We hire out and sell glazing equipment, and crews keep asking for a machine that lets one person fetch, carry and set heavy panes on unfinished floors.
We want a self-propelled vacuum glass lifter that its operator walks behind.

1. Load: 800 kg with the glass at least 500 mm ahead of the front wheels, and 400 kg at 1,800 mm ahead, both at mid height.
2. Height: 400 kg held upright with the centre of the pane 4.0 m above the floor.
3. Handling: pick up glass lying flat on trestles 800 mm high, hold it upright, and lean it back by 40°. Set it portrait, landscape or diagonal, and face it square to either side.
4. Final fit: move the pane 40 mm to either side without driving.
5. Access: pass empty through an opening 1,250 mm wide and 2,000 mm high.
6. Mass: 2,200 kg at most, for goods hoists and trailers.
7. Travel: 3.5 km/h on the level, and short 5% ramps with 800 kg on board.
8. Duty: ten panes on a charge, each with 100 m of travel and two minutes of lifting. It charges from a 230 V site socket.
9. Holding: EN 13155 for building sites, so two separate vacuum circuits, each able to hold twice the load, with a warning when vacuum is weak.
10. Faults: neither an emergency stop nor a flat main supply may release the pane. The load must come down without power. An overload must stop the machine before it can tip.
11. Site: rain, dust and floors that are not quite level.
12. Volume: 200 a year.
13. Making: we have a general steelwork and machine shop with a paint line. Outside suppliers do castings, forgings, mouldings, sheet work, heat treatment, plating, hydraulics and electronics.

## Design

**What tips it, and what holds it down**

The front axle is the tipping line. The glass sits 0.82 m ahead of it with the boom drawn in, and 2.24 m ahead with the boom fully out. The second case governs: 400 × 2.24 = 896 kg m.

Legs reaching forward under the pane would need no ballast, but they would meet the sill or facade long before the glass does. I therefore use a counterbalanced machine on twin front wheels each side and one rear wheel, with a wheelbase of 1,780 mm.

With the boom level and empty, the rear wheel carries an estimated 1,050 kg, or 1,870 kg m about the front axle. Running out the boom and head takes away about 350, which leaves 1,520 kg m, or 1.7 times the load. The fourteen 40 kg counterweights, centred 1.55 m behind the axle, supply about 870 of that. Without them, the rated pane would tip the machine.

**Standing firm sideways**

With 800 kg overhead, the rear wheel carries about 1,730 kg, so the centre of gravity lies 1.12 m behind the front axle. The support triangle is only about 180 mm wide there, to each side. A pane swung aside uses some 80 mm of it.

Two folding legs put their feet about 1.1 m from the centreline, which widens that to about 480 mm. Each leg has two screw jacks for uneven floors.

**Reach in two stages**

One sliding stage of 1,420 mm would need an outer boom over 2.1 m long to keep 700 mm of overlap. Two stages of 710 mm fit an outer boom of about 1.55 m. Ratings are 800 kg drawn in, 550 kg half out and 400 kg fully out, which keeps the lifting moment nearly level.

The sections are S355 rectangular tubes with 6.35 mm walls: 121 × 165 mm and 89 × 133 mm. The smaller one is worst off with 550 kg on it and its own stage out. About 11 kN m at its shoe, over 93 cm³, gives 118 MPa.

The sections slide on nylon shoes, side pucks and tail pads. Fully out, the larger section's shoe and pads carry about 50 kN in all. At a friction of 0.2 that is 10 kN, and 3 kN more comes from the slope at 25° down. Each 45/28 cylinder pulls 15.6 kN at 160 bar.

**Lifting and tilting**

The pane hangs 2.42 m from the boom's pivot: 800 × 9.81 × 2.42 = 19 kN m. The boom adds about 5. An 80 mm cylinder at 160 bar pushes 80.4 kN on a 446 mm lever, which gives 35.9 kN m. At 65° up it gives about 60% of that, while the moment of pane and boom together falls to about 44%. The 40 mm pivot pin runs in two 40 mm bushes at about 13 MPa, or 25 on one of them with the pane swung aside.

A cylinder acting straight on the head would have only about 40% of its lever left at both ends of the 135° of tilt. An 80/35 cylinder therefore works a rocker, and two curved links pull the head. It gives 4.7 kN m over most of the range and about 4.3 at the ends, against 3.5 from the pane. The head and cup frame add roughly 0.4 to that load.

**Swing, turn and the last few millimetres**

The operator swings and turns the pane by hand, so both axes need bearings, a lock and stops, but no drive. A 30 mm kingpin carries the swing, ±90°. The frame turns on two 32010 taper roller bearings. Spring plungers lock both every 45°. A swinging dog stops the frame after one whole turn, which spares the vacuum tubes.

For the final fit, the chassis slides ±50 mm on two 63.5 mm chromed bars in the front axle. Moving the head instead would put a slide and its weight at the end of the boom. The 40/25 cylinder pulls 12.2 kN. About 19 kN rests on the slides, so friction asks roughly 3 kN.

**Holding the glass**

At the alarm level of −72 kPa, a 400 mm cup seals a 384 mm circle. With a friction of 0.5, it holds 4.17 kN along dry glass. Eight cups hold an upright 800 kg pane 4.2 times over, and seven hold it 3.7 times. Four larger cups of the same total area would fall to 3.2 with one shut off.

Each circuit has four cups in opposite pairs, so its grip stays centred. It also has its own pump, reservoir and check valve. One circuit alone holds 4 × 4.17 / 7.85 = 2.1 times. That sets the size of the cups: at 300 mm, sealing 284 mm each, four would hold only 1.16 times. The larger ones put about 12 kg more on the boom. Twice the load needs a friction of at least 0.47, which a pull test on dry glass has to bear out.

**Driving from the rear wheel**

A bought motor wheel under the tiller steers and drives, so the front axle needs no motors. It turns at 425° a second on a 150 mm radius, which is 4.0 km/h. Loaded, on a 5% ramp, rolling takes about 810 N and the slope 1,350 N. That is 324 N m, against 190 running and 500 peak. The brake holds 16 × 32 = 512 N m.

With the pane drawn in on level ground, about 680 kg stays on this wheel. The ramp then asks a friction of 2,160 / 6,670 = 0.32, and more when climbed backwards. Whether a wet or dusty one gives it is to be tested. The wheel is rated at 2,000 kg.

**Making 200 a year**

Cut plate, sawn tube and turned bosses, welded in jigs, suit this volume. Castings would need patterns and would still need the same bores machined.

- The chassis rests on two 19 mm backbone plates, each keel, mast and tail in one, so no joint lies at the foot of the mast.
- Bush and bearing seats in welded bosses are bored after welding, because weld shrinkage would pull them out of line.
- Bosses carry the pins where plate alone would be too narrow.
- The hood and the boxes' shells are laser-cut sheet, rolled or folded.
- The main hinge pins are 42CrMo4, quenched and tempered, ground and chromed. Most others are zinc plated.

Cylinders, valves, power pack, motor wheel, cups, pumps, bearings and switchgear are bought.

**Power, hoses and faults**

Two 12 V, 120 Ah batteries give 24 V. The vacuum supply has its own fuse ahead of the emergency stop, so a stop or a blown main fuse leaves the pumps running. Flat batteries would stop them, so a 24 V, 5 Ah battery of their own, under the hood, takes over when the supply falls below 21 V. The release valves stay shut without power. Letting go takes two buttons, held together for 2.5 s.

Load-holding valves lock the boom, and a pull knob with the lift lever lets it down without power. A limiter reads boom angle and lift pressure. It trips 5 to 15% over the rated load, well before the tipping point: fully out, 1.15 × 896 = 1,030 of 1,520 kg m.

The motor leads run down the hollow steering post, where they only twist. Hoses climb round the boom's pivot and roll in a loop beside the telescope. Coiled tubes bridge to the cups.

**Assembly and service**

The chassis is welded and painted first. Then come axle, fork and wheels, counterweights, lift cylinder and the units under the hood. The boom is built on the bench and pinned to the mast. Head, cup frame and tiller follow.

The drive wheel comes out once the brake and the motor screws are off and its tapped dowels are drawn. Six screws free the hood, and worn bushes can be replaced.

**Check against the brief**

1. Load and reach: met. The glass stands 616 mm ahead of the tyres with 800 kg, and 2,036 mm with 400 kg.
2. Height: met. The centre of the pane reaches 4.47 m.
3. Handling: turning, tilting and facing either side are met, with ±90° of swing and 45° of lean from a level boom upwards. Flat pick-up is met for 400 kg, with the pane's centre up to 1.6 m ahead of the tyres. With 800 kg and the boom drawn in, it lies only 0.2 m ahead of them, so the trestles must leave room for the machine. That is to be tested. Can your crews stand them on both sides of it, over 1,125 mm apart? With the cups facing down, the boom must be run out before it is lowered fully, or they meet the tub.
4. Side movement: missed as a final fit. The chassis slides ±50 mm at the front axle, with the height set first and the jacks then raised just off the floor. The rear wheel stays where it stands, so the chassis also turns by up to 1.6°. What that does to the final fit is to be tested. A 2 m pane would stand 56 mm askew, so the wheel must be turned crosswise and its brake lifted while the chassis slides. A control that lifts the brake for this only with the wheel crosswise has to be worked out. Whether one person can turn it so, and it then rolls along, must be tried with 800 kg overhead.
5. Opening: met. The machine is 1,125 mm wide with the frame turned lengthwise, and under 1,760 mm high with the boom slightly down.
6. Mass: met, at 1,970 kg.
7. Travel: speed met at 4.0 km/h. The ramp is within peak torque and is to be tested.
8. Duty: ten panes need about 53 of 120 Ah, besides what the vacuum pumps take. At the lift's 110 A the batteries give less than their rating. To be tested. The charger takes 230 V.
9. Vacuum: on dry glass one circuit holds 2.1 times an upright 800 kg pane, if the pull test bears out the friction. Wet panes have no rating yet. They must also be strapped to the frame, until a pull test on wet glass sets one. The warning is met.
10. Faults: missed with folded legs, otherwise provided for, to be tested on the first machine. With flat batteries the pumps run on their own 5 Ah battery. Together they draw 5 A, at which it gives about half its rating: 2.5 / 5 = 0.5 hours. After that the pane hangs on the vacuum that the check valves and reservoirs keep. How long that lasts is to be tested too. The limiter does not sense the legs, so setting them out rests with the operator. Switches on the legs must make it stop the boom rising past an angle, to be worked out, unless both are locked out with feet down.
11. Site: the panel switches are IP65, and the electrics box opens only downward. Rain and dust are to be tested. The jacks take up an uneven floor, but how far out of level the machine may stand or travel with a raised pane has to be worked out.
12. Volume: not shown yet. The jigs and processes suit it, but the hours each machine takes in welding, boring and painting must be set against the shop's.

**Legs, brake and pull tests outstanding**

The leg switches and the brake control for the side shift are not in the model that follows. They and the pull tests on dry and wet glass hold up its release.

design.py (build123d, millimetres) builds the pieces and their assembly, and ends with product, the parts list, where each made piece names the folder of its shop programs. Its other words: bodies: what moves as one, the first standing still; joins: how the copies of a body hold; joints: a tree, each at 0 in the pose drawn; stops: copies that meet at the end of a range; loops: pins that close a linkage; followers: pushed along until they touch; rolls: how it runs on the floor; cables: drawn only; order: each copy with the way it comes from, and how far; show: about six seconds of the product at work; along: threaded on before the wire is fixed; carries: the load of its use; yearly: how many are made in a year; spec: the ratings, loads, sizes and flows of such a product; turn: leaves its place by turning; drives: what moves each axis; tools: tool points with their payload. Part 1 of 6:

FILE: design.py
"""Walk-behind vacuum glass lifter, 800 kg: x runs rearward from the front axle, y to the right, z up from the floor."""

import math
from functools import cache

from build123d import *


# Stock plate, named by the nearest whole millimetre, and stock bar
T1, T2, T3, T5, T6, T8, T10, T13, T16, T19, T32 = 0.91, 1.9, 3.04, 4.76, 6.35, 7.94, 9.53, 12.7, 15.88, 19.05, 31.75
INCH = 25.4
RUN = 0.05  # taken off a pin that runs in a bush
PIN_PLAY, CUT_PLAY, PASS_PLAY = 0.2, 0.5, 1  # added to a pin's hole that is machined, that is cut, and that the pin only passes
WELD_PLAY = 0.3  # added to a cut hole that takes a welded boss
PIN_SPARE = 1  # a pin is this much longer than its lugs are wide, so that its caps seat on it and pinch nothing
CLEAR = {3: 3.4, 5: 5.5, 6: 6.6, 8: 9, 10: 11, 12: 13.5, 16: 17.5, 20: 22}
PITCH = {3: 0.5, 5: 0.8, 6: 1, 8: 1.25, 10: 1.5, 12: 1.75, 16: 2, 20: 2.5}
G14, G38, PIPE_PITCH = 13.16, 16.66, 1.337  # ISO 228 pipe threads

LIFT_POSE, TILT_POSE = -5.5, -82.5
LIFT_RANGE, TILT_RANGE, TILLER_RANGE, STEER_RANGE = (-25, 65), (-90, 45), 65, 90
SWING_RANGE, TURN_RANGE = 90, 180
STROKE, SHIFT = 710, 50

# Tub and hood
TUB_FRONT, TUB_HALF, TUB_LOW = 210, 310, 125
TUB_IN = TUB_HALF - T13
FLOOR_TOP, FLOOR_END = TUB_LOW + T32, 1355
LEAN = 13  # of the mast and the tub's rear wall
HEEL = (1250, 178)  # foot of the tub's slanted rear edge
SKID_FOOT, SKID_ANGLE, SKID_LONG = FLOOR_END + 5, 31, 88
TOE_END = 1448
ARCH_X, ARCH_TOP, ARCH_R = 1040, 687, 1450  # the hood's lower edge
SIDE_LAP, SKIRT_HIGH, HOOD_TOP = 22, 26, 768
BAND_SLOPE, BAND_R = 40, 1820
FRONT_WALL_TOP, LIP_LOW = 446, 452
HOOD_SCREW_X, COVER_HOLE = (245, 977, 1330), 8
HOOD_SLOT_X, HOOD_SLOT_HALF = 1030, 66
WINDOW_Y, WINDOW_LOW = (92, 280), 507  # hose window in a rear wall, and its sill measured up the wall
WALL_BOLTS = [(1062, 473), (1144, 473)]
SIDE_BOLT = (395, 219)
DRAIN_D, DRAINS = 20, [(260, 0), (1210, 0), (1210, -100), (1210, 100)]

# Backbone, mast and tail
SPINE_HALF = 70
SPINE_IN = SPINE_HALF - T19
PIVOT, MAST_R = (1606, 1301), 95
KEEL_TOP, KEEL_END, KEEL_RISE = 330, 1150, 500
TAIL_END, TAIL_TOP, TAIL_LOW, SOLE_X, DECK_WIDENS = 1892, 560, 349, 1690, 1720
BELLY_X, BELLY_R, BELLY_FOOT = 1561, 230, (1443, 180)
LIFT_FOOT = (1100, 215)
PIVOT_BOSS_HALF, PIVOT_BOSS_D, PIVOT_BOSS_BORE, PIN_BOSS_D = 72.5, 3 * INCH, 1.625 * INCH, 2.75 * INCH
WEIGHT_PLATES, WEIGHT_GAP = 7, 3
WEIGHT_HALF = SPINE_HALF + WEIGHT_PLATES * T32
WEIGHT_BARS, WEIGHT_BAR_D, BAR_HOLE, WEIGHT_HOLE = [(1523, 456), (1843, 456)], 15 / 16 * INCH, 24, 25

# Nose and front axle
WHEEL_R, TYRE_W, RIM_D, TRACK_HALF, TWIN = 200, 90, 222, 445, 100  # 4.00-8 solid tyres
TREAD_BLOCKS, RIM_DISC, STUD_CIRCLE, STUDS = 26, 6, 125, 5
HUB_LONG, HUB_D, HUB_NOSE_D, HUB_TAPPED, OVERALL_WIDTH = 162, 150, 94, 28, 1125
HUB_MOUTH, CAP_SPIGOT, CAP_ROOM = 84, 8, 77  # the mouth lets in the KM10 socket, which is 79.5 across
BAR_X, BAR_D, BAR_SEAT = 62, 2.5 * INCH, 22
BAR_SEATS = [(-BAR_X, BAR_D), (BAR_X, BAR_D + 1)]  # the rear bar settles to its sleeve before it is bolted
SLEEVE_HALF, SLEEVE_D, SLEEVE_BORE, SLIDE_BUSH = 220, 3.5 * INCH, 2.625 * INCH, (BAR_D, 68.26, 2 * INCH)
CHEEK_OUT, CHEEK_TOP, CHEEK_TIP = 213, 400, -118
BLOCK_IN = 292
SHIFT_AT, SHIFT_LUG, SHIFT_EYE_W = (135, 297), 47, 28
COVER_LINE, COVER_LOW = [(TUB_FRONT - 1, 441), (70, 441), (-85, 352), (-85, 325)], 335
COVER_SCREWS = [(170, 375), (20, 350)]

# Taper roller bearings 32010 with a 60 x 80 x 8 lip seal, a KM10 nut and an MB10 tab washer: hubs, steering and frame alike
CONE_D, RACE_D, BEARING_W, SEAL_D, SEAL_W, SEAL_ROOM = 50, 80, 20, 60, 8, 10
RACE_SEAT = RACE_D - 0.04  # P7
HOUSING_D, HOUSING_BORE, ROOT_D, ROOT_WELD, SHOULDER_R = 3.75 * INCH, 2.75 * INCH, 50, 6, 1
NUT_D, NUT_FACE, NUT_H, NUT_PITCH, TAB_T, KEYWAY_W, KEYWAY_DEEP = 70, 61, 11, 1.5, 1.25, INCH / 4, 3
THREAD_LONG = TAB_T + NUT_H + 3

# Rear wheel, fork and tiller
STEER_X, REAR_R, REAR_W = 1780, 150, 100
MOTOR_HALF, CROWN_LOW, CROWN_HALF, BRAKE_D, BRAKE_LONG, MOTOR_CIRCLE = 57, 320, 62, 112, 50, 90
BRAKE_COVER_T, BRAKE_COVER_CIRCLE = 12, 92
FORK_IN = MOTOR_HALF + T1
DOWEL_D, DOWEL_LONG, DOWEL_THREAD, DOWEL_CIRCLE, LEAD_NOTCH = 12, 28, (6, 12), 72, (36, 16)  # ISO 8735 pull dowels
CROWN_TOP = CROWN_LOW + T16
PEG_D, PEG_H, PEG_R = 5 / 8 * INCH, 11, 62
SOCKET_D, SOCKET_LOW, SOCKET_TOP, SOCKET_WINDOW, SOCKET_WINDOW_Z = 2.75 * INCH, 578, 673, 25, 640
POST_D, POST_BORE, POST_TOP, SOCKET_ROOF, SOCKET_PIN_Z, SOCKET_PIN = 42, 7 / 8 * INCH, 616, 656, 597, 22
BOOT_D, BOOT_TOP = 100, 622
TILLER_HINGE, CRANK, CRANK_START, KNEE_BEND, STEM_LONG = (1815, 718), 150, 45, 38, 524
TILLER_PARK = 7  # parked, the stem leans back, so that the boom's tail passes 25 clear of the head at every lock
STEM_ANGLE = 90 - TILLER_PARK
CRANK_ANGLE = STEM_ANGLE - KNEE_BEND
STOP_R, STOP_D, LUG_IN, LUG_R, LUG_ROOT, CHEEK_SCREW_X, CHEEK_SCREW_SPAN = 35, 3 / 8 * INCH, 18.3, 39, 48, -96, 26
TILLER_BOSS_HALF, TILLER_BOSS_D, TILLER_BOSS_BORE, TILLER_BUSH = 25, 1.25 * INCH, 13 / 16 * INCH, (20, 23, 15)
STRUT_ROD, STRUT_TUBE, STRUT_STROKE, STRUT_OPEN, STRUT_EYE, STRUT_PIN = 8, 18, 50, 165, (16, 10, 14), 8  # the tiller's gas spring; an eye's diameter, width and neck
STRUT_FOOT_R, STRUT_FOOT_ANGLE, STRUT_LOBE = 38, -66, 10
STRUT_HEAD_AT, STRUT_SLOT, STRUT_SLOT_X, STRUT_PINS, STRUT_SPACER = (-6, -10), 20, -28, (45, 60), 13  # in the crank, from the knee
DRIVE_ZONE, CAM_R, SENSOR_ANGLE, SENSOR_GAP, SENSOR_SIZE, SENSOR_HOLES = (8, 58), 30, 212, 1.5, (26, 12, 10), (10, 20)
HEAD_SCREW_Z, HEAD_WALL, STEM_WALL, GROMMET_HOLE = (-36, -18), 6.2, INCH / 16, 20
RIVET_NUTS = {5: (7, 10, 1, 15.5, 5.5), 6: (9, 9.9, 0.6, 14.5, 6.5)}  # hole, head, its thickness, length, thread
SQUARE, SQUARE_WALL = 2 * INCH, INCH / 8  # tube of tiller and frame

# Stabilisers
STAB_PIVOT, STAB_LOW, STAB_HIGH, STAB_WALL = (280, 353), 102, 2.5 * INCH, T5
LOCK_HOLE, ROOT_END, HINGE_FRONT = 13, 85, -62
STAB_NOSE, STAB_STEP, STAB_LONG, JACK_AT, LOCK_R, HINGE_R = 24, 45, 800, (780, 740), 56, 76
STAB_PEG = (-(SQUARE + PEG_D) / 2, 34)  # stops a leg square to the tub
JACK_FOOT_Z, JACK_ROD, JACK_DISC, JACK_NUT, JACK_HUB = 50, 280, 16, 14, 34
JACK_DISC_D = 52  # feet and hand wheels of a pair pass 12 clear of each other, whatever the welding leaves
WHEEL_HOLE, WHEEL_HOLE_CIRCLE, JACK_KEY = 5, 42, 10
FOOT_SCREW_Z, WHEEL_SCREW_Z = 15.5, 4.5
HANDLE_D, HANDLE_LONG, HANDLE_Z, LOCK_NECK = 6, 50, 25, 14  # a lock pin's T-handle

# Valve box and electrics box
BOX_X, BOX_LOW, BOX_LONG, BOX_HIGH, BOX_DEEP = 1370, 793, 298, 295, 180
BOX_REAR, BOX_TOP, BOX_BACK, BOX_OUT = BOX_X + BOX_LONG, BOX_LOW + BOX_HIGH, SPINE_HALF + T10, SPINE_HALF + BOX_DEEP
BOX_SCREW_EDGE, BOX_SCREW_PITCH = 10, 135
GASKET_T, GASKET_ROOM, COVER_FRAME_W, COVER_LOBE, DRIP_HALF = 3, 2, (18, 14), (12, 5, 7), 10  # of the electrics box
BOX_BOLT_Z, BOX_BOLT_SPAN = (817, 1064), 100
BOX_MOUTH = (30, 215, 36)  # hose opening in a box floor: from and to behind the front, and its margin at each side
LEVER_X, LEVER_PITCH, LEVER_Y, LEVER_Z, LEVER_SWING = 1512, 35, 160, 1030, 12
VALVE_Z, VALVE_FEET, VALVE_FOOT, DUMP_AT = 950, 190, 8, (-94, -20, 85)
CHECK_Y, CHECK_Z, CHECK_SIZE, CHECK_PORTS = (-175, 125), 895, (56, 76, 84), 38
ISOLATOR_AT, PANEL_HOLE = (1420, 160), 22.3
PANEL_X, PANEL_Y = (1485, 1532, 1579, 1626), (150, 208)
KEY_AT, SELECTOR_AT, *ALARMS_AT = [(x, PANEL_Y[1]) for x in PANEL_X]
*FUSES_AT, CHARGE_AT, LOWERING_AT = [(x, PANEL_Y[0]) for x in PANEL_X]
TOP_BUTTON_AT, REAR_BUTTON_AT = (1408, 218), (212, 910)  # over 300 apart and round a corner, for two hands (ISO 13851)
GAUGES_AT, INLET_AT, EARTH_AT = [(212, 1040), (212, 975)], (212, 850), (1640, 975)
CONTROLLER_AT, CONTROLLER_FEET, CONTACTOR_AT, CONTACTOR_FEET = (1484, 888), 166, (1616, 888), 84
BOARD_AT, BOARD_SIZE, BOARD_HOLES, BOARD_T, STANDOFF = (1525, 1007), (200, 92), (190, 82), 1.6, 10
TERMINAL_COUNT, TERMINAL_PITCH, TERMINAL_EDGE = 12, 15, 7

# Under the hood
BATTERY_SIZE, BATTERY_AT, CLAMP_SPAN = (407, 174, 225), (805, 186), 196
PACK_AT, PACK_FEET = (432, -185), 170
PUMP_X, TANK_X, VACUUM_Y, UNIT_FEET = 320, 495, (130, 240), 128
FUSE_AT, VACUUM_FUSE_AT, HOOTER_AT, FOOT_T, FLOOR_TAPPED = (1120, 200), (1120, 255), (1120, 125), 6, 22
PUMP_BATTERY_AT, PUMP_BATTERY_HIGH = (1120, -142), 250  # clear of the oil filter, which comes out downward

# Outer boom, from the pivot; forward is -x
BOOM_IN, BOOM_LOW, BOOM_TOP, MOUTH_X, BOTTOM_END = 73, 94, 300, -1390, -170
BOOM_HALF = BOOM_IN + T10
BOOM_TAIL = [(152, 86), (156, 237), (50, BOOM_TOP)]  # its top corner is cut back to pass the tiller
ELBOW_R, THROAT_Z, DOUBLER_D = 100, 58, 146
LIFT_PIN, LIFT_EYE_W = (-447, 3), 50
EYE_AT, EYE_R, EAR_X, EAR_LOW = (-392, 410), 42, (-474, -256), 253
TELE_Y, TELE_Z, TELE_TAIL_X = 30, 349, -399
OUTER_SHOE_X, OUTER_PUCK_X, PUCK_SPAN = -1340, -1336, 74
GUARD_X, GUARD_Z, GUARD_DEEP, GUARD_SCREW = (-1200, -228), (110, 186), 62, 6
JUNCTION_LONG, GUARD_LANES, GUARD_ROWS = 42, (-97, -126), (131, 165)
LIMITER_SIZE, LIMITER_PLUG = (100, 34, 28), 14

# Sliding sections, from the pivot, drawn in
AXIS_Z = (BOOM_LOW + BOOM_TOP) / 2
MID_W, MID_H, INNER_W, INNER_H, SECTION_WALL = 4.75 * INCH, 6.5 * INCH, 3.5 * INCH, 5.25 * INCH, T6
MID_X, INNER_X = (-1430, 60), (-1668, 40)  # tails
COLLAR_LOW, COLLAR_HIGH, BULKHEAD_X, BULKHEAD_TOP = 100, 345, -1401, 392
COLLAR_X, COLLAR_T = (-1545, BULKHEAD_X), T16  # its thickness
COLLAR_HALF = MID_W / 2 + COLLAR_T
COLLAR_CAP_AT, COLLAR_CAP_D, COLLAR_CAP_CIRCLE = (-1442, 346), 48, 32
MID_SHOE_X, MID_PUCK_X = -1480, -1512
SHOE_LONG, SHOE_H, SHOE_PIN, SLIDE_GAP = 3.5 * INCH, 1.5 * INCH, 25, 0.2
OUTER_SHOE = (OUTER_SHOE_X, AXIS_Z - MID_H / 2 - SHOE_H / 2 - SLIDE_GAP)
MID_SHOE = (MID_SHOE_X, AXIS_Z - INNER_H / 2 - SHOE_H / 2 - SLIDE_GAP)
PAD_SPIGOT, PAD_TOP_X, PAD_LOW_X, PAD_SIDE_X = 20, (-10, -110), -225, -40
MID_PAD, INNER_PAD = (3.75 * INCH, 9), (60, 6)
END_DRAIN = 8
PUCK_D, PUCK_T, PUCK_SPIGOT, BACKING_T, BACKING_POCKET = 38, 5, 8, 7, 2.5
FLANGE_HOLES = [(y, z) for z, span in ((-36, 26), (31, 54)) for y in (-span / 2, span / 2)]  # about the second cylinder's axis

# Nose and tilt linkage, from the pivot
NOSE, NOSE_R, NOSE_REAR, NOSE_TOP, NOSE_LOW, NOSE_BROW = (-1980, 168), 38, -1550, 400, 112, -1678
NOSE_IN = INNER_W / 2 + T13
NOSE_HALF = NOSE_IN + T13
ROCKER_AT, ROCKER, LINK, LINK_BOW, LINK_W = (-1762, 203), 260, 350, 55, 54
ROD_PIN, TRUNNION, TRUNNION_R, TRUNNION_CIRCLE, TRUNNION_FLANGE = (-1590, TELE_Z), (-1540, 460), 44, 54, 8
LAP_FRONT, LAP_LOW, LAP_TOE, TRUNNION_SCREWS = -1712, 374, 16, 4  # a trunnion bracket laps over the outside of its nose plate
LINK_IN, ROCKER_IN, TILT_EYE_W, LINK_PIN_D, LINK_BUSH_D = 16, 36, 30, 25, 28
POINT_D, POINT_LONG, POINT_HOLE, POINT_HOLE_DEEP = 5.5, 4, 6.5, 5  # a link pin screw's dog point, and its hole in the pin
BOSS_HALF, BOSS_D, BOSS_BORE, SWING_BOSS_D, SWING_BOSS_BORE = 56.6, 2.25 * INCH, 1.5 * INCH, 2 * INCH, 1.25 * INCH
TILT_SHUT, TILT_STROKE, TILT_NUT = 89, 265, (41, 14)
TRUNNION_D, TRUNNION_BUSH, EYE_BOSS_D, TELE_EYE_W = 30, (34, 20), 1.75 * INCH, 30

# Knuckle and clevis, from the nose pin, with the pane upright
HORN_R, HORN_ANGLE, HORN_END, HORN_SCREW_ANGLE, ROCKER_END, KNUCKLE_R = 104, 109, 28, 60, 27, 44
KNUCKLE_FRONT, LUG_TAIL, LUG_HALF, LUG_GAP = -100, -62, 44, 80
SWING_AT, SWING_INDEX_R, CLEVIS_HALF, CLEVIS_IN = (-210, 15), 65, 87, 18
FRAME_X, DISC_D, DISC_GAP, TURN_INDEX_R, INDEX_PIN = -332, 240, 12, 96, 24
DISC_LOW = T10 + DISC_GAP
PLUNGER_D, PLUNGER_PITCH, PLUNGER_TRAVEL, INDEX_HOLE = 33, 2, 24, INDEX_PIN + 0.5
THRUST_T, SWING_BOSS_HALF, SWING_PEG_Y = 1.5, 38.1, 70
DOG_AT, DOG_PEG_R, DOG_D, DOG_HUB, DOG_W, DOG_LONG, DOG_STOP_R, DOG_PLAY = (0, -100), 60, 20, 36, 16, 54, 29, 0.5
DOG_FLOAT = 1.5  # along its pin, which leaves room for the disc's rolled thickness and its paint

# Cup frame: x along the spines, y along the arms, z = 0 on the tubes' backs
ARM_X, ARM_HALF, SPINE_Y, RUNG_X = (237, 672), 418, 160, 455
CUP_Y, CUP_STEP, CUP_D, CUP_FACE, CUP_BACK, BRACKET_D, BRACKET_Z, EAR_T = 335, 65, 400, -110, -76, 160, -62, 8
EAR_GAP = 52  # a cup swivels on its bolt, clear of the painted tube
ARM_SLEEVE, ARM_SLEEVE_WALL, ARM_SLEEVE_LONG = 2.375 * INCH, 4, 80
CUP_VALVE_X, CUP_VALVE_Z = 68, 13
CENTRE_PLATE, FRAME_HOUSING_LONG, MANIFOLD_FEET, MANIFOLD_H, MANIFOLD_PITCH = (430, 350), 80, 96, 24, 17
MANIFOLD_W, FITTING_LONG = 28, 10
FRAME_MOUTH, FRAME_CAP_D, FRAME_CAP_H = 10, 100, 9.5
HOSE, TUBE, CUP_TUBE = 14, 8, 6


# Geometry
def around(centre, radius, angle):
    """The point at a radius and an angle from a centre."""
    return centre[0] + radius * math.cos(math.radians(angle)), centre[1] + radius * math.sin(math.radians(angle))


def bearing_of(a, b):
    """Angle of the line from a to b."""
    return math.degrees(math.atan2(b[1] - a[1], b[0] - a[0]))


def turned(point, angle):
    """A point (x, z) after a turn about +y."""
    return around((0, 0), math.hypot(*point), bearing_of((0, 0), point) - angle)


def leaning(through, z):
    """The point at height z on the line that leans back through a given point."""
    return through[0] + (z - through[1]) * math.tan(math.radians(LEAN)), z


def ring(diameter, count, start=90, centre=(0, 0)):
    return [around(centre, diameter / 2, start + 360 * k / count) for k in range(count)]


def spaced(centre, pitch, count=2):
    return [centre + pitch * (k - (count - 1) / 2) for k in range(count)]


MAST_FRONT, MAST_REAR = around(PIVOT, MAST_R, 180 - LEAN), around(PIVOT, MAST_R, -LEAN)
WALL_FRONT = around(HEEL, T16, 180 - LEAN)
BOX_BOLTS = [(x, z) for z in BOX_BOLT_Z for x in spaced(leaning(PIVOT, z)[0], BOX_BOLT_SPAN)]
HOOD_SCREWS = [(x, ARCH_TOP - ARCH_R + math.sqrt(ARCH_R**2 - min(x - ARCH_X, 0) ** 2) + SIDE_LAP / 2) for x in HOOD_SCREW_X]
COVER_HOLES = [(x, z) for x in (BOX_X + BOX_SCREW_EDGE, BOX_REAR - BOX_SCREW_EDGE) for z in spaced(BOX_LOW + BOX_HIGH / 2, BOX_SCREW_PITCH, 3)]
SEALED_HOLES = COVER_HOLES + [(BOX_X + BOX_LONG / 2, z) for z in spaced(BOX_LOW + BOX_HIGH / 2, 2 * BOX_SCREW_PITCH)]
GUARD_SCREWS = [(x, z) for x in (GUARD_X[0] + 10, GUARD_X[1] - 10) for z in (GUARD_Z[0] + 17, GUARD_Z[1] - 9)]
VALVE_SCREWS = [(x, VALVE_Z) for x in spaced(LEVER_X, VALVE_FEET)]
DRIVE_SCREWS = [(x, CONTROLLER_AT[1]) for x in spaced(CONTROLLER_AT[0], CONTROLLER_FEET)] + [(CONTACTOR_AT[0], z) for z in spaced(CONTACTOR_AT[1], CONTACTOR_FEET)]
BOARD_SCREWS = [(x, z) for x in spaced(BOARD_AT[0], BOARD_HOLES[0]) for z in spaced(BOARD_AT[1], BOARD_HOLES[1])] + [(BOARD_AT[0], BOARD_AT[1] - 23)]
CLAMP_RODS = [(BATTERY_AT[0], y) for s in (-1, 1) for y in spaced(s * BATTERY_AT[1], CLAMP_SPAN)]
PACK_SCREWS = [(PACK_AT[0], y) for y in spaced(PACK_AT[1], PACK_FEET)]
UNITS_AT = [(x, y) for x in (PUMP_X, TANK_X) for y in VACUUM_Y] + [FUSE_AT, HOOTER_AT, VACUUM_FUSE_AT, PUMP_BATTERY_AT]
UNIT_SCREWS = [(x, y) for centre, y in UNITS_AT for x in spaced(centre, UNIT_FEET)]
FLOOR_HOLES = [(8, CLAMP_RODS), (10, PACK_SCREWS), (6, UNIT_SCREWS)]
PUCK_Z = spaced(AXIS_Z, PUCK_SPAN)
KNEE = around(TILLER_HINGE, CRANK, CRANK_ANGLE)
STOP_PIN, STRUT_FOOT = around(TILLER_HINGE, STOP_R, CRANK_ANGLE), around(TILLER_HINGE, STRUT_FOOT_R, STRUT_FOOT_ANGLE)
CRANK_SCREWS = [(CHEEK_SCREW_X, z) for z in spaced(0, CHEEK_SCREW_SPAN)]
STRUT_HEAD, *CHEEK_SCREWS = [around(around(KNEE, x, CRANK_ANGLE), z, CRANK_ANGLE + 90) for x, z in (STRUT_HEAD_AT, *CRANK_SCREWS)]
STRUT_LONG = math.dist(STRUT_FOOT, STRUT_HEAD)
PEG_ANGLE = STEER_RANGE + 2 * math.degrees(math.asin(PEG_D / 2 / PEG_R))
DOG_FLANK = (DOG_W + PEG_D) / 2
DOG_SWING = math.degrees(math.asin((DOG_FLANK + DOG_PLAY) / (-DOG_AT[1] - DOG_PEG_R)))
DOG_STOPS = [around(DOG_AT, DOG_STOP_R, 90 + s * (DOG_SWING + math.degrees(math.asin(DOG_FLANK / DOG_STOP_R)))) for s in (-1, 1)]
MOTOR_SCREWS, MOTOR_DOWELS, BRAKE_COVER_SCREWS = ring(MOTOR_CIRCLE, 4, 100), ring(DOWEL_CIRCLE, 2, 55), ring(BRAKE_COVER_CIRCLE, 4, 55)
SENSOR_SCREWS = [around(TILLER_HINGE, CAM_R + SENSOR_GAP + along, SENSOR_ANGLE) for along in SENSOR_HOLES]
HORN = around((0, 0), HORN_R, HORN_ANGLE)
HORN_PIN = around(NOSE, HORN_R, HORN_ANGLE - TILT_POSE)
ROCKER_SPAN = math.dist(ROCKER_AT, HORN_PIN)
ROCKER_ANGLE = bearing_of(ROCKER_AT, HORN_PIN) - math.degrees(math.acos((ROCKER**2 + ROCKER_SPAN**2 - LINK**2) / (2 * ROCKER * ROCKER_SPAN)))
ROCKER_PIN = around(ROCKER_AT, ROCKER, ROCKER_ANGLE)
LIFT_HEAD = tuple(a + b for a, b in zip(PIVOT, turned(LIFT_PIN, LIFT_POSE)))
SHIFT_ROD_Y, SHIFT_BASE_Y = SHIFT_LUG - BLOCK_IN, CHEEK_OUT - T16 - SHIFT_LUG

# Pins: diameter, and width over the lugs that carry them
PINS = {
    "pivot": (40, 2 * (BOOM_HALF + T10)), "lift": (35, 2 * BOOM_HALF), "link boss": (35, 2 * NOSE_HALF), "swing": (30, T32 + LUG_GAP + T19),
    "ear": (25, 2 * (BOOM_HALF + T10)), "rod": (25, 2 * NOSE_HALF), "outer shoe": (SHOE_PIN, 2 * BOOM_HALF), "mid shoe": (SHOE_PIN, 2 * COLLAR_HALF),
    "shift": (20, SHIFT_EYE_W + 1 + 2 * T10), "stabiliser": (20, STAB_HIGH + 1 + 2 * T10), "tiller": (20, SQUARE + 2 * T5),
}
BIG_CAP, SMALL_CAP = (54, 8, 10), (32, 6.5, 8)  # diameter, thickness, screw
FLAGGED = ("pivot", "lift", "link boss")  # a flag on two flats at the right end keeps these from turning
FLAG_FLATS, FLAG_R, FLAG_EDGE, FLAG_LONG, FLAG_STOP_W, NOSE_FLAG_TURN = 28, 28, 32, 74, 16, -74

# Cylinders: bore, rod, tube, stroke, from the rear pin or foot to the gland's face, pin, eye width
LIFT_RAM, LIFT_SHUT = (80, 45, 95, 650, 822, 35, LIFT_EYE_W), 890
TELE_RAM = (45, 28, 55, STROKE, 830, 25, TELE_EYE_W)
SHIFT_RAM = (40, 25, 50, 2 * SHIFT, 305, 20, SHIFT_EYE_W)
TILT_RAM, TILT_NOSE = (80, 35, 92, TILT_STROKE, 415, 25, TILT_EYE_W), 28
PISTON, GLAND, PORT_BOSS = 50, 45, 13
LIFT_VALVE_X, LIFT_VALVE_TOP, LIFT_PORT_X, TRANSDUCER_X, LOWERING_Z, TELE_VALVE_HIGH = (40, 106), 92, 90, 52, 66, 14
FEED_NOSE, FEED_BLOCK, FEED_PORTS = (40, 45), (36, 112), (63, 96)  # the ported end of the first telescope's rod: across and long, and its ports from the end


# Sketches and plain bodies that many pieces share
UP, BASE = (0, 0, 1), (Align.CENTER, Align.CENTER, Align.MIN)


def outline(*corners):
    """A closed outline through corners (x, y) or (x, y, radius)."""
    points = [corner[:2] for corner in corners]
    if sum(a[0] * b[1] - b[0] * a[1] for a, b in zip(points, points[1:] + points[:1])) < 0:
        points.reverse()
    with BuildSketch() as shape:
        Polygon(*points, align=None)
        for x, y, radius in (corner for corner in corners if len(corner) == 3):
            fillet(shape.vertices().sort_by_distance((x, y, 0))[0], radius)
    return shape.sketch


def oblong(x0, x1, y0, y1, radius=0):
    corner = (radius,) if radius else ()
    return outline((x0, y0, *corner), (x1, y0, *corner), (x1, y1, *corner), (x0, y1, *corner))


def belt(*wheels):
    """An outline laid anticlockwise over corners (x, y) and round centres (x, y, radius); a negative radius is hollow."""
    wheels = [(*wheel, 0)[:3] for wheel in wheels]
    spans = list(zip(wheels, wheels[1:] + wheels[:1]))
    normals = [bearing_of(a, b) - math.degrees(math.acos((a[2] - b[2]) / math.dist(a[:2], b[:2]))) for a, b in spans]
    with BuildSketch() as shape:
        with BuildLine():
            for k, (a, b) in enumerate(spans):
                come, leave = normals[k - 1], normals[k]
                if a[2]:
                    wrap = (leave - come) % 360 if a[2] > 0 else -((come - leave) % 360)
                    ThreePointArc(*[around(a, a[2], come + wrap * part) for part in (0, 0.5, 1)])
                Line(around(a, a[2], leave), around(b, b[2], leave))
        make_face()
    return shape.sketch


def arch(radius, top, stretch=1.0):
    """All that lies under the tub's arch: a curve in front, level behind."""
    with BuildSketch() as shape:
        with Locations((ARCH_X, top - radius * stretch)):
            if stretch == 1:
                Circle(radius)
            else:
                Ellipse(radius, radius * stretch, rotation=180)
        add(oblong(ARCH_X, ARCH_X + 2 * radius, top - radius, top))
    return shape.sketch


def strip(line, thickness, radius):
    """The section of a bent strip along its middle line, with that inside radius."""
    with BuildSketch() as shape:
        with BuildLine():
            FilletPolyline(*line, radius=radius + thickness / 2)
        trace(line_width=thickness)
    return shape.sketch


def plate(sketch, thickness, *drilled):
    """A flat piece with through holes, each set given as (diameter, centres)."""
    with BuildPart() as piece:
        extrude(sketch, amount=thickness, dir=UP)
        for diameter, centres in drilled:
            with Locations(*centres):
                Hole(diameter / 2)
    return piece.part


def turned_piece(*profile):
    """A round piece about z, from its half section (diameter, z) or (diameter, z, fillet)."""
    with BuildPart() as piece:
        revolve(Plane.XZ * outline(*[(diameter / 2, *rest) for diameter, *rest in profile]), axis=Axis.Z)
    return piece.part


def bushing(outside, bore, length, seat=0, seat_depths=(0, 0)):
    """A turned sleeve with lead-ins, and a wider seat at each end if one is given."""
    mouth = seat or bore
    steps = [(seat, length - seat_depths[1]), (bore, length - seat_depths[1]), (bore, seat_depths[0]), (seat, seat_depths[0])] if seat else []
    return turned_piece((mouth + 1.6, 0), (outside - 1, 0), (outside, 0.5), (outside, length - 0.5), (outside - 1, length), (mouth + 1.6, length), (mouth, length - 0.8), *steps, (mouth, 0.8))


def box_tube(width, height, wall, x0, x1, upright=(), across=()):
    """A rectangular tube along x, with holes (diameter, x) through both walls, along z and along y."""
    with BuildPart() as tube:
        with BuildSketch(Plane.YZ.offset(x0)):
            RectangleRounded(width, height, 2 * wall)
            RectangleRounded(width - 2 * wall, height - 2 * wall, wall, mode=Mode.SUBTRACT)
        extrude(amount=x1 - x0)
        for holes, turn in ((upright, 0), (across, 90)):
            for diameter, x in holes:
                with Locations(Location((x, 0, 0), (turn, 0, 0))):
                    Hole(diameter / 2)
    return tube.part


def axis(point, way):
    """The place of a round piece: its z runs along the way given."""
    return Plane(origin=point, z_dir=way).location


# Chassis: one weldment of laser-cut plate
def make_floor():
    with BuildPart() as floor:
        extrude(oblong(TUB_FRONT, FLOOR_END, -TUB_IN, TUB_IN), amount=T32, dir=UP)
        for diameter, centres in FLOOR_HOLES:  # tapped
            with Locations(*[(x, y, T32) for x, y in centres]):
                Hole(diameter / 2, FLOOR_TAPPED)
        with Locations(*DRAINS):
            Hole(DRAIN_D / 2)
    return floor.part


def make_skid():
    return plate(oblong(0, SKID_LONG, -TUB_IN, TUB_IN), T10)


def make_backbone():
    """Keel, mast cheek and tail cheek in one plate."""
    with BuildPart() as backbone:
        extrude(outline((TUB_FRONT + T19, FLOOR_TOP), (FLOOR_END, FLOOR_TOP), (BELLY_FOOT[0] + 4, BELLY_FOOT[1] + 10), (BELLY_X, TAIL_LOW, BELLY_R), (TAIL_END, TAIL_LOW),
                        (TAIL_END, TAIL_TOP), (*leaning(MAST_REAR, TAIL_TOP), 10), MAST_REAR, MAST_FRONT, (*leaning(MAST_FRONT, KEEL_RISE), 60),
                        (KEEL_END, KEEL_TOP, 150), (TUB_FRONT + T19, KEEL_TOP)), amount=T19)
        for x, z in ((DECK_WIDENS, TAIL_TOP - T10), (SOLE_X, TAIL_LOW)):  # rebates for the tail's deck and sole
            extrude(oblong(x, TAIL_END, z, z + T10), amount=T19, dir=UP, mode=Mode.SUBTRACT)
        with Locations(PIVOT):
            Cylinder(MAST_R, T19, align=BASE)
            Hole((PIVOT_BOSS_D + WELD_PLAY) / 2)
        for diameter, centres in ((35 + PASS_PLAY, [LIFT_FOOT]), (BAR_HOLE, WEIGHT_BARS), (10, BOX_BOLTS)):
            with Locations(*centres):
                Hole(diameter / 2)
    return backbone.part


def mast_legs():
    """Lengths of the mast wrap's legs below the pivot: the front one stands on the floor, the rear one reaches the tail deck."""
    inner = around(PIVOT, MAST_R - T10, 180 - LEAN)
    return [(top - foot) / math.cos(math.radians(LEAN)) for top, foot in ((inner[1], FLOOR_TOP), (MAST_REAR[1], TAIL_TOP - T10))]


def make_mast_wrap():
    """Front, crown and back of the mast, rolled from one strip."""
    front, rear = mast_legs()
    middle = MAST_R - T10 / 2
    with BuildPart() as wrap:
        with BuildSketch():
            with BuildLine():
                Line((-middle, -front), (-middle, 0))
                ThreePointArc((-middle, 0), (0, middle), (middle, 0))
                Line((middle, 0), (middle, -rear))
            trace(line_width=T10)
        extrude(amount=2 * SPINE_IN, dir=UP)
    return wrap.part


def make_tub_side():
    with BuildPart() as wall:
        with BuildSketch():
            add(outline((TUB_FRONT, TUB_LOW), (SKID_FOOT, TUB_LOW), (TOE_END, HEEL[1]), (*HEEL, 5), leaning(HEEL, HOOD_TOP), (TUB_FRONT, HOOD_TOP)))
            add(arch(ARCH_R, ARCH_TOP + SIDE_LAP), mode=Mode.INTERSECT)
        extrude(amount=T13, dir=UP)
        for diameter, centres in ((6, HOOD_SCREWS), (CLEAR[8], WALL_BOLTS), (10, [SIDE_BOLT])):
            with Locations(*centres):
                Hole(diameter / 2)
    return wall.part


def make_front_wall():
    return plate(oblong(-TUB_IN, TUB_IN, FLOOR_TOP, FRONT_WALL_TOP), T19, (50, [(0, KEEL_TOP + 30)]))  # way for the side shift's hoses


def make_rear_wall():
    """Half of the tub's slanted back, cut to the hood's shoulder; y runs up the slope."""
    rise = math.cos(math.radians(LEAN))
    shoulder = ARCH_TOP + SKIRT_HIGH + (TUB_HALF - TUB_IN) * math.tan(math.radians(BAND_SLOPE))
    ridge = TUB_IN - (HOOD_TOP - shoulder) / math.tan(math.radians(BAND_SLOPE))
    low, high = ((z - FLOOR_TOP) / rise for z in (shoulder, HOOD_TOP))
    inner, outer = WINDOW_Y
    with BuildPart() as wall:
        with BuildSketch():
            add(outline((SPINE_HALF, 0), (TUB_IN, 0), (TUB_IN, low), (ridge, high), (SPINE_HALF, high)))
            add(outline((inner, WINDOW_LOW, 12), (outer, WINDOW_LOW, 12), (outer, low - 8, 12), (ridge - 8, high - 20, 12), (inner, high - 20, 12)), mode=Mode.SUBTRACT)
        extrude(amount=T16, dir=UP)
    return wall.part


def make_tail_deck():
    half = [(leaning(MAST_REAR, TAIL_TOP)[0], SPINE_IN), (DECK_WIDENS, SPINE_IN), (DECK_WIDENS, SPINE_HALF), (TAIL_END, SPINE_HALF)]
    return plate(outline(*half, *[(x, -y) for x, y in reversed(half)]), T10, (HOUSING_D + WELD_PLAY, [(STEER_X, 0)]))


def make_tail_sole():
    return plate(oblong(SOLE_X, TAIL_END, -SPINE_HALF, SPINE_HALF), T10, (HOUSING_D + WELD_PLAY, [(STEER_X, 0)]))


def make_tail_end():
    return plate(oblong(-SPINE_IN, SPINE_IN, TAIL_LOW + T10, TAIL_TOP - T10), T10)


# Seats in the welded bosses: diameter, and depth at each end. They are bored in line after welding
HOUSING_SEATS, PIVOT_SEATS, SLEEVE_SEATS = (RACE_SEAT, (SEAL_ROOM + BEARING_W, BEARING_W)), (44, (40, 40)), (SLIDE_BUSH[1], (SLIDE_BUSH[2],) * 2)
LINK_SEATS, SWING_SEATS, TILLER_SEATS = (39, (30, 30)), (34, (30, 30)), (TILLER_BUSH[1], (TILLER_BUSH[2],) * 2)
FRAME_SEATS = (RACE_SEAT, (SEAL_ROOM + BEARING_W, FRAME_MOUTH + BEARING_W))


def make_steering_housing():
    return bushing(HOUSING_D, HOUSING_BORE, TAIL_TOP - TAIL_LOW, *HOUSING_SEATS)


def make_pivot_boss():
    return bushing(PIVOT_BOSS_D, PIVOT_BOSS_BORE, 2 * PIVOT_BOSS_HALF, *PIVOT_SEATS)


def make_foot_boss():
    return bushing(PIN_BOSS_D, 35 + PIN_PLAY, SPINE_IN - LIFT_EYE_W / 2 - 0.5)


def make_anchor_cheek():
    """The right nose cheek is whole, for the side shift's base lugs."""
    return plate(outline((TUB_FRONT, TUB_LOW), (TUB_FRONT, CHEEK_TOP), (70, CHEEK_TOP), (-75, 315), (CHEEK_TIP, 240, 50), (CHEEK_TIP, 140, 45)), T16,
                 (SLEEVE_D + WELD_PLAY, [(s * BAR_X, WHEEL_R) for s in (-1, 1)]), (6, COVER_SCREWS))


def make_nose_cheek():
    x, z = SHIFT_AT
    with BuildPart() as cheek:
        add(make_anchor_cheek())
        extrude(oblong(x - 62, x + 42, z - 34, z + 40, 10), amount=T16, dir=UP, mode=Mode.SUBTRACT)  # the side shift's cylinder passes
    return cheek.part


def make_slide_sleeve():
    return bushing(SLEEVE_D, SLEEVE_BORE, 2 * SLEEVE_HALF, *SLEEVE_SEATS)


def make_shift_lug():
    return plate(belt((0, 0, 24), (-28, -SHIFT_LUG), (28, -SHIFT_LUG)), T10, (20 + CUT_PLAY, [(0, 0)]))


def make_stop_peg():
    return turned_piece((0, 0), (PEG_D, 0), (PEG_D, PEG_H), (0, PEG_H))


def make_counterweight():
    front = (HEEL[0] + WEIGHT_GAP, HEEL[1])
    return plate(outline(leaning(front, BELLY_FOOT[1]), BELLY_FOOT, (BELLY_X, TAIL_LOW, BELLY_R), (TAIL_END, TAIL_LOW), (TAIL_END, TAIL_TOP), leaning(front, TAIL_TOP)), T32,
                 (WEIGHT_HOLE, WEIGHT_BARS))


def make_weight_bar():
    length = 2 * WEIGHT_HALF - 4
    with BuildPart() as bar:
        Cylinder(WEIGHT_BAR_D / 2, length)
        chamfer(bar.edges().filter_by(GeomType.CIRCLE), 2)
        with Locations(axis((0, 0, length / 2), UP), axis((0, 0, -length / 2), (0, 0, -1))):
            Hole(5, 28)
    return bar.part


# Hood and nose cover
def hood_plan():
    """The hood seen from the side, between the tub's front and its rear wall."""
    rear = (WALL_FRONT[0] - 1, WALL_FRONT[1])
    return outline((TUB_FRONT, KEEL_TOP), leaning(rear, KEEL_TOP), leaning(rear, HOOD_TOP + 50), (TUB_FRONT, HOOD_TOP + 50))


@cache
def hood_room():
    """The room under the hood: a rolled crown between two rolled, slanting bands."""
    slope = math.radians(BAND_SLOPE)
    band = Plane(origin=(0, -TUB_HALF, ARCH_TOP + SKIRT_HIGH), x_dir=(1, 0, 0), z_dir=(0, -math.cos(slope), -math.sin(slope)))
    with BuildPart() as shoulder:
        extrude(band * arch(BAND_R, 0), amount=3 * TUB_HALF, both=True)
    with BuildPart() as room:
        extrude(Plane.XZ * hood_plan(), amount=TUB_HALF, both=True)
        extrude(Plane.XZ * arch(ARCH_R, HOOD_TOP), amount=2 * TUB_HALF, both=True, mode=Mode.INTERSECT)
        add(shoulder.part, mode=Mode.INTERSECT)
        add(shoulder.part.mirror(Plane.XZ), mode=Mode.INTERSECT)
    return room.part


def hood_sheet(hand):
    """The sheet on the hood's crown (0), or on its left (-1) or right (1) band."""
    with BuildPart() as sheet:
        for face in hood_room().faces():
            normal = face.normal_at()
            if normal.Z > 0.4 and round(normal.Y) == hand:
                thicken(face, amount=T2)
    return sheet.part


def make_hood_top():
    with BuildPart() as top:
        add(hood_sheet(0))
        extrude(oblong(HOOD_SLOT_X + 15, TAIL_END, -HOOD_SLOT_HALF, HOOD_SLOT_HALF, 20), amount=2 * HOOD_TOP, mode=Mode.SUBTRACT)  # the lift cylinder swings here
    return top.part


def make_left_hood_band():
    return hood_sheet(-1)


def make_right_hood_band():
    return hood_sheet(1)


def make_hood_skirt():
    with BuildSketch() as skirt:
        add(hood_plan())
        add(arch(BAND_R, ARCH_TOP + SKIRT_HIGH, 1 / math.cos(math.radians(BAND_SLOPE))), mode=Mode.INTERSECT)
        add(arch(ARCH_R, ARCH_TOP), mode=Mode.SUBTRACT)
    return plate(skirt.sketch, T2, (COVER_HOLE, HOOD_SCREWS))


def make_hood_lip():
    with BuildPart() as lip:
        extrude(hood_room().faces().sort_by(Axis.X)[0], amount=T2, dir=(1, 0, 0))
        split(bisect_by=Plane.XY.offset(LIP_LOW))
    return lip.part


def make_nose_cover():
    return plate(strip(COVER_LINE, T2, 3), 2 * CHEEK_OUT)


def make_nose_cover_cheek():
    rear, brow, tip, _ = COVER_LINE
    return plate(outline(rear, (*brow, 4), (*tip, 4), (tip[0], COVER_LOW), (rear[0], COVER_LOW)), T2, (COVER_HOLE, COVER_SCREWS))


# Front axle
def make_slide_bar():
    half = BLOCK_IN + BAR_SEAT
    return turned_piece((16, half - 36), (16, half), (BAR_D - 2, half), (BAR_D - RUN, half - 1), (BAR_D - RUN, 1 - half), (BAR_D - 2, -half), (16, -half), (16, 36 - half), (0, 36 - half), (0, half - 36))


def end_block(face):
    """The axle's end, with seats for both bars sunk into one face."""
    x, z = SHIFT_AT
    with BuildPart() as block:
        extrude(belt((-BAR_X, WHEEL_R, 50), (BAR_X, WHEEL_R, 50), (x + 12, z - 22, 20), (x + 12, z + 12, 20), (x - 12, z + 12, 20)), amount=T32, dir=UP)
        with Locations((0, WHEEL_R)):
            Hole(ROOT_D / 2)
        for bar_x, seat in BAR_SEATS:
            with Locations(axis((bar_x, WHEEL_R, face), (0, 0, 1 if face else -1))):
                CounterBoreHole(CLEAR[16] / 2, seat / 2, BAR_SEAT)
    return block.part


def make_left_end_block():
    return end_block(0)


def make_right_end_block():
    return end_block(T32)


def spindle(thickness, shoulder, span, *tip, bore=()):
    """A bearing spindle: its root below z = 0, welded on both faces of a plate of that thickness; the seal's land, both cone seats, and the nut's thread with the washer's keyway."""
    root, nut, d = thickness - ROOT_WELD, shoulder + span, CONE_D
    end = nut + THREAD_LONG
    with BuildPart() as body:
        add(turned_piece(*(bore or [(0, -root)]), (ROOT_D - 2, -root), (ROOT_D - RUN, 1 - root), (ROOT_D - RUN, 0), (SEAL_D, 0), (SEAL_D, shoulder - 1), (SEAL_D - 1.2, shoulder), (d, shoulder, SHOULDER_R),
                         (d, nut - 5), (d - 2.4, nut - 5), (d - 2.4, nut - 1), (d, nut - 1), (d, end - 1.2), (d - 2.4, end), *(tip or [(0, end)])))
        with BuildSketch(Plane.YZ.offset(d / 2)):
            with Locations((0, end)):
                SlotCenterToCenter(2 * (THREAD_LONG + 1), KEYWAY_W, rotation=90)
        extrude(amount=-KEYWAY_DEEP, mode=Mode.SUBTRACT)
    return body.part


STUB_SHOULDER, STUB_SPAN = TRACK_HALF - HUB_LONG / 2 + SEAL_ROOM - BLOCK_IN - T32, HUB_LONG - 2 * SEAL_ROOM
POST_SHOULDER, POST_SPAN = TAIL_LOW + SEAL_ROOM - CROWN_TOP, TAIL_TOP - TAIL_LOW - SEAL_ROOM
TURN_SHOULDER, TURN_SPAN = DISC_GAP + SEAL_ROOM, FRAME_HOUSING_LONG - SEAL_ROOM


def make_stub_axle():
    return spindle(T32, STUB_SHOULDER, STUB_SPAN)


def make_hub():
    """Its z points outward."""
    half, face = HUB_LONG / 2, (TWIN - RIM_DISC) / 2
    step = half - SEAL_ROOM
    nose = [(HUB_D, face - 1), (HUB_D - 2, face), (HUB_NOSE_D, face), (HUB_NOSE_D, half - 1), (HUB_NOSE_D - 2, half)]
    seat = [(RACE_SEAT, step - BEARING_W), (HOUSING_BORE, step - BEARING_W)]
    outer = [*nose, (HUB_MOUTH + 1.6, half), (HUB_MOUTH, half - 0.8), (HUB_MOUTH, step), (RACE_SEAT + 1.6, step), (RACE_SEAT, step - 0.8), *seat]
    inner = [*nose, (RACE_SEAT + 1.6, half), (RACE_SEAT, half - 0.8), *seat]
    with BuildPart() as hub:
        add(turned_piece(*outer, *[(diameter, -z) for diameter, z in reversed(inner)]))
        with Locations(*[axis((x, y, s * face), (0, 0, s)) for s in (-1, 1) for x, y in ring(STUD_CIRCLE, STUDS)]):
            Hole(6, HUB_TAPPED)
    return hub.part


def bearing_cap(*outside):
    """A cap that is pressed into a mouth, over a bearing's nut; its outside is given from the flange to the axis."""
    return turned_piece((CAP_ROOM, -CAP_SPIGOT), (HUB_MOUTH - 2, -CAP_SPIGOT), (HUB_MOUTH + 0.08, 1 - CAP_SPIGOT), (HUB_MOUTH + 0.08, 0), *outside, (0, 7), (CAP_ROOM, 7))


def make_hub_cap():
    high = OVERALL_WIDTH / 2 - TRACK_HALF - HUB_LONG / 2
    return bearing_cap((HUB_NOSE_D - 2, 0), (HUB_NOSE_D - 2, 4), (56, high - 1), (54, high), (32, high), (32, high - 8), (0, high - 8))


def make_front_tyre():
    half, bead = TYRE_W / 2, RIM_D / 2 - 0.4  # pressed onto its rim
    with BuildPart() as tyre:
        revolve(Plane.XZ * outline((bead, 8 - half), (bead + 22, -half, 40), (WHEEL_R, -half, 16), (WHEEL_R, half, 16), (bead + 22, half, 40), (bead, half - 8)), axis=Axis.Z)
        for s in (-1, 1):  # staggered shoulder lugs with a zigzag between them
            with BuildSketch(Plane.YZ.offset(WHEEL_R - 9), mode=Mode.PRIVATE) as groove:
                add(outline((-6, s * half), (6, s * half), (6, s * 20), (19, s * 20), (19, s * 3), (12, s * 3), (12, s * 13), (-6, s * 13)))
            cut = extrude(groove.sketch, amount=12, dir=(1, 0, 0), mode=Mode.PRIVATE)
            with PolarLocations(0, TREAD_BLOCKS, s * 90 / TREAD_BLOCKS):
                add(cut, mode=Mode.SUBTRACT)
    return tyre.part


def make_front_rim():
    lip, disc = TYRE_W / 2 - 8, RIM_DISC / 2
    half = [(HUB_NOSE_D + 0.4, disc), (RIM_D - 46, disc), (RIM_D - 22, 14), (RIM_D - 16, lip), (RIM_D - 8, lip + 4), (RIM_D, lip + 4)]
    with BuildPart() as rim:
        add(turned_piece(*half, *[(diameter, -z) for diameter, z in reversed(half)]))
        with Locations(*ring(STUD_CIRCLE, STUDS)):
            Hole(CLEAR[12] / 2)
        with Locations(*ring(146, STUDS, -90)):
            Hole(12)
    return rim.part


# Fork, drive wheel and tiller
def make_fork_crown():
    return plate(oblong(-CROWN_HALF, PEG_R + 14, -FORK_IN - T13, FORK_IN + T13, 6), T16, (ROOT_D, [(0, 0)]))


def make_fork_leg():
    """Two pull dowels carry the wheel's load and torque; the motor's leads pass the notch under the crown."""
    wide, deep = LEAD_NOTCH
    with BuildSketch() as leg:
        add(belt((0, REAR_R, 60), (CROWN_HALF + 6, CROWN_LOW), (6 - CROWN_HALF, CROWN_LOW)))
        add(oblong(-wide / 2, wide / 2, CROWN_LOW - deep, CROWN_LOW + deep, 6), mode=Mode.SUBTRACT)
    return plate(leg.sketch, T13, *[(diameter, [(x, REAR_R + z) for x, z in centres]) for diameter, centres in ((CLEAR[8], MOTOR_SCREWS), (DOWEL_D, MOTOR_DOWELS), (32, [(0, 0)]))])

def make_motor_shim():
    """Chosen in thickness to fill what the welded fork leaves beside the motor."""
    with BuildSketch() as shim:
        Circle(55)
    return plate(shim.sketch, T1, (CLEAR[8], MOTOR_SCREWS), (DOWEL_D + CUT_PLAY, MOTOR_DOWELS), (32, [(0, 0)]))


def make_steering_post():
    """Hollow, so that the motor's leads lie on the steering axis and only twist."""
    top, foot, mouth = POST_TOP - CROWN_TOP, ROOT_WELD - T16, POST_BORE + 6
    with BuildPart() as post:
        add(spindle(T16, POST_SHOULDER, POST_SPAN, (POST_D - RUN, POST_SHOULDER + POST_SPAN + THREAD_LONG), (POST_D - RUN, top - 1), (POST_D - 2, top), (mouth, top), (POST_BORE, top - 3),
                    bore=[(POST_BORE, foot + 3), (mouth, foot)]))
        with Locations(axis((0, 0, SOCKET_PIN_Z - CROWN_TOP), (0, 1, 0))):
            Hole(5)
    return post.part


def make_wheel_motor_stator():
    with BuildPart() as stator:
        Cylinder(90, 70)
        Cylinder(55, 2 * MOTOR_HALF)
        for diameter, centres in ((8, MOTOR_SCREWS), (DOWEL_D, MOTOR_DOWELS)):
            with Locations(*[axis((x, y, s * MOTOR_HALF), (0, 0, s)) for s in (-1, 1) for x, y in centres]):
                Hole(diameter / 2, 18)
        with Locations((0, 0, MOTOR_HALF)):
            Hole(10, 22)  # takes the brake's splined stub
    return stator.part


def make_wheel_motor_rotor():
    half = [(110.1, 48), (170, 48), (206, 40), (214, 40)]
    return turned_piece(*half, *[(diameter, -z) for diameter, z in reversed(half)], (110.1, -35.3), (181, -35.3), (181, 35.3), (110.1, 35.3))


def make_wheel_motor_rim():
    return turned_piece((214, -42), (220, -47), (238, -47), (238, 47), (220, 47), (214, 42))


def make_rear_tyre():
    half = REAR_W / 2
    with BuildPart() as tyre:
        revolve(Plane.XZ * outline((119, 4 - half), (128, -half), (REAR_R, -half, 20), (REAR_R, half, 20), (128, half), (119, half - 4)), axis=Axis.Z)
        for s in (-1, 1):  # herringbone sipes
            with PolarLocations(REAR_R, 14, s * 6):
                with Locations(Location((0, 0, s * 22), (s * 35, 0, 0))):
                    Box(7, 3, 48, mode=Mode.SUBTRACT)
    return tyre.part


def make_brake_body():
    with BuildPart() as brake:
        Cylinder(BRAKE_D / 2, BRAKE_LONG, align=BASE)
        extrude(belt((0, 0, BRAKE_D / 2 - 4), (0, 92, 36)), amount=16, dir=UP)  # cable housing
        with Locations((0, 92, 16)):
            Hole(27, 6)
        with Locations((0, 0, -T13 - 20)):
            Cylinder(9.9, T13 + 20, align=BASE)  # splined stub
        with Locations(*MOTOR_SCREWS):
            Hole(CLEAR[8] / 2)
        with Locations(*[(x, y, BRAKE_LONG) for x, y in BRAKE_COVER_SCREWS]):
            Hole(2.5, 12)
    return brake.part


def make_brake_cover():
    with BuildPart() as cover:
        Cylinder(BRAKE_D / 2, BRAKE_COVER_T, align=BASE)
        chamfer(cover.edges().sort_by(Axis.Z)[-1], 2)
        for screw, seat, centres in ((8, 15, MOTOR_SCREWS), (5, 10, BRAKE_COVER_SCREWS)):
            with Locations(*[(x, y, BRAKE_COVER_T) for x, y in centres]):
                CounterBoreHole(CLEAR[screw] / 2, seat / 2, screw)
    return cover.part


def make_tiller_socket():
    high, deep = SOCKET_TOP - SOCKET_LOW, SOCKET_ROOF - SOCKET_LOW
    with BuildPart() as socket:
        add(turned_piece((POST_D + 1.6, 0), (SOCKET_D - 2, 0), (SOCKET_D, 1), (SOCKET_D, high - 0.5), (SOCKET_D - 1, high), (0, high), (0, deep), (POST_D, deep), (POST_D, 0.8)))
        with Locations(axis((0, 0, SOCKET_PIN_Z - SOCKET_LOW), (0, 1, 0))):
            Hole(5)
        with Locations(axis((-SOCKET_D / 2, 0, SOCKET_WINDOW_Z - SOCKET_LOW), (-1, 0, 0))):
            Hole(SOCKET_WINDOW / 2, SOCKET_D / 2)  # the motor's conduit goes in
    return socket.part


def make_boot():
    high = BOOT_TOP - TAIL_TOP - 1
    return turned_piece((BOOT_D, 0), (BOOT_D, 6), (BOOT_D - 4, 10), (BOOT_D - 12, high - 12), (BOOT_D - 20, high - 6), (BOOT_D - 20, high), (0.95 * SOCKET_D, high), (0.95 * SOCKET_D, high - 8),
                        (BOOT_D - 19, high - 15), (BOOT_D - 8, 0))


def make_tiller_lug():
    """The notch in its rim stops the tiller parked and fully down; the gas spring stands on its lobe."""
    with BuildSketch() as lug:
        add(belt(*[(x, SOCKET_TOP) for x in spaced(STEER_X, LUG_ROOT)], (*STRUT_FOOT, STRUT_LOBE), (*TILLER_HINGE, LUG_R)))
        SlotArc(CenterArc(TILLER_HINGE, STOP_R, CRANK_ANGLE - TILLER_RANGE, TILLER_RANGE, mode=Mode.PRIVATE), STOP_D + 0.1, mode=Mode.SUBTRACT)
    return plate(lug.sketch, T6, (TILLER_BOSS_D + WELD_PLAY, [TILLER_HINGE]), (STRUT_PIN, [STRUT_FOOT]), (3, SENSOR_SCREWS))


def make_tiller_boss():
    return bushing(TILLER_BOSS_D, TILLER_BOSS_BORE, 2 * TILLER_BOSS_HALF, *TILLER_SEATS)


def make_tiller_cheek():
    """Its cam faces the tiller sensor only between the parked and the lowest position; two screws set it on the crank for welding."""
    with BuildSketch() as cheek:
        with Locations(TILLER_HINGE):
            Circle(CAM_R)
        add(outline(TILLER_HINGE, *[around(TILLER_HINGE, 2 * CAM_R, SENSOR_ANGLE + end) for end in DRIVE_ZONE]), mode=Mode.INTERSECT)
        add(belt((*TILLER_HINGE, 24), (*KNEE, 19), (*around(KNEE, 50, STEM_ANGLE), 19), (*around(KNEE, 40, STEM_ANGLE + 71), -19)))
    return plate(cheek.sketch, T5, (PINS["tiller"][0], [TILLER_HINGE]), (STOP_D + 0.1, [STOP_PIN]), (STRUT_PIN, [STRUT_HEAD]), (CLEAR[5], CHEEK_SCREWS))


def make_tiller_sensor():
    long, wide, high = SENSOR_SIZE
    return plate(oblong(0, long, -wide / 2, wide / 2, 1), high, (CLEAR[3], [(x, 0) for x in SENSOR_HOLES]))


MITRE = KNEE_BEND / 2


def make_tiller_crank():
    with BuildPart() as crank:
        add(box_tube(SQUARE, SQUARE, SQUARE_WALL, CRANK_START - CRANK, SQUARE))
        split(bisect_by=Plane(origin=(0, 0, 0), z_dir=(-1, 0, -math.tan(math.radians(MITRE)))))
        with Locations((-CRANK / 2, 0, SQUARE / 2)):
            Hole(GROMMET_HOLE / 2, 2 * SQUARE_WALL)  # the head's cable goes in
        with BuildSketch(Plane.XY.offset(-SQUARE / 2)):  # the gas spring lies in this slot
            SlotCenterPoint((-CRANK, 0), (STRUT_SLOT_X, 0), STRUT_SLOT)
        extrude(amount=SQUARE_WALL, mode=Mode.SUBTRACT)
        for diameter, centres in ((CLEAR[STRUT_PIN], [STRUT_HEAD_AT]), (5, CRANK_SCREWS)):
            with Locations(*[axis((x, 0, z), (0, 1, 0)) for x, z in centres]):
                Hole(diameter / 2)
    return crank.part


def make_tiller_stem():
    with BuildPart() as stem:
        add(box_tube(SQUARE, SQUARE, STEM_WALL, -SQUARE, STEM_LONG))
        split(bisect_by=Plane(origin=(0, 0, 0), z_dir=(1, 0, -math.tan(math.radians(MITRE)))))
        with Locations(*[(STEM_LONG + z, 0, SQUARE / 2) for z in HEAD_SCREW_Z]):
            Hole(RIVET_NUTS[6][0] / 2, 2 * STEM_WALL)
    return stem.part


def make_tiller_stop_pin():
    with BuildPart() as pin:
        Cylinder(STOP_D / 2, SQUARE + 2 * T5)
    return pin.part


# The gas spring lifts the tiller with 20 N m parked and 24 fully down, against 5 and 17 of weight. It is drawn from its lower eye, along +x.
STRUT_BODY, STRUT_PISTON = 85, 8
STRUT_TIP = STRUT_OPEN - STRUT_STROKE - STRUT_EYE[2] - 6


def strut_eye(x, way):
    diameter, width, neck = STRUT_EYE
    with BuildPart() as eye:
        extrude(Plane.XZ * belt((x, 0, diameter / 2), (x + way * neck, -way * width / 2), (x + way * neck, way * width / 2)), amount=width / 2, both=True)
        with Locations(axis((x, 0, 0), (0, 1, 0))):
            Hole(STRUT_PIN / 2 + 0.05)
    return eye.part


def make_gas_spring_rod():
    neck, piston = STRUT_EYE[2], STRUT_TUBE / 2 - 1.05
    with BuildPart() as rod:
        revolve(outline((neck, 0), (neck, STRUT_ROD / 2), (STRUT_TIP - STRUT_PISTON, STRUT_ROD / 2), (STRUT_TIP - STRUT_PISTON, piston), (STRUT_TIP, piston), (STRUT_TIP, 0)), axis=Axis.X)
        add(strut_eye(0, 1))
    return rod.part
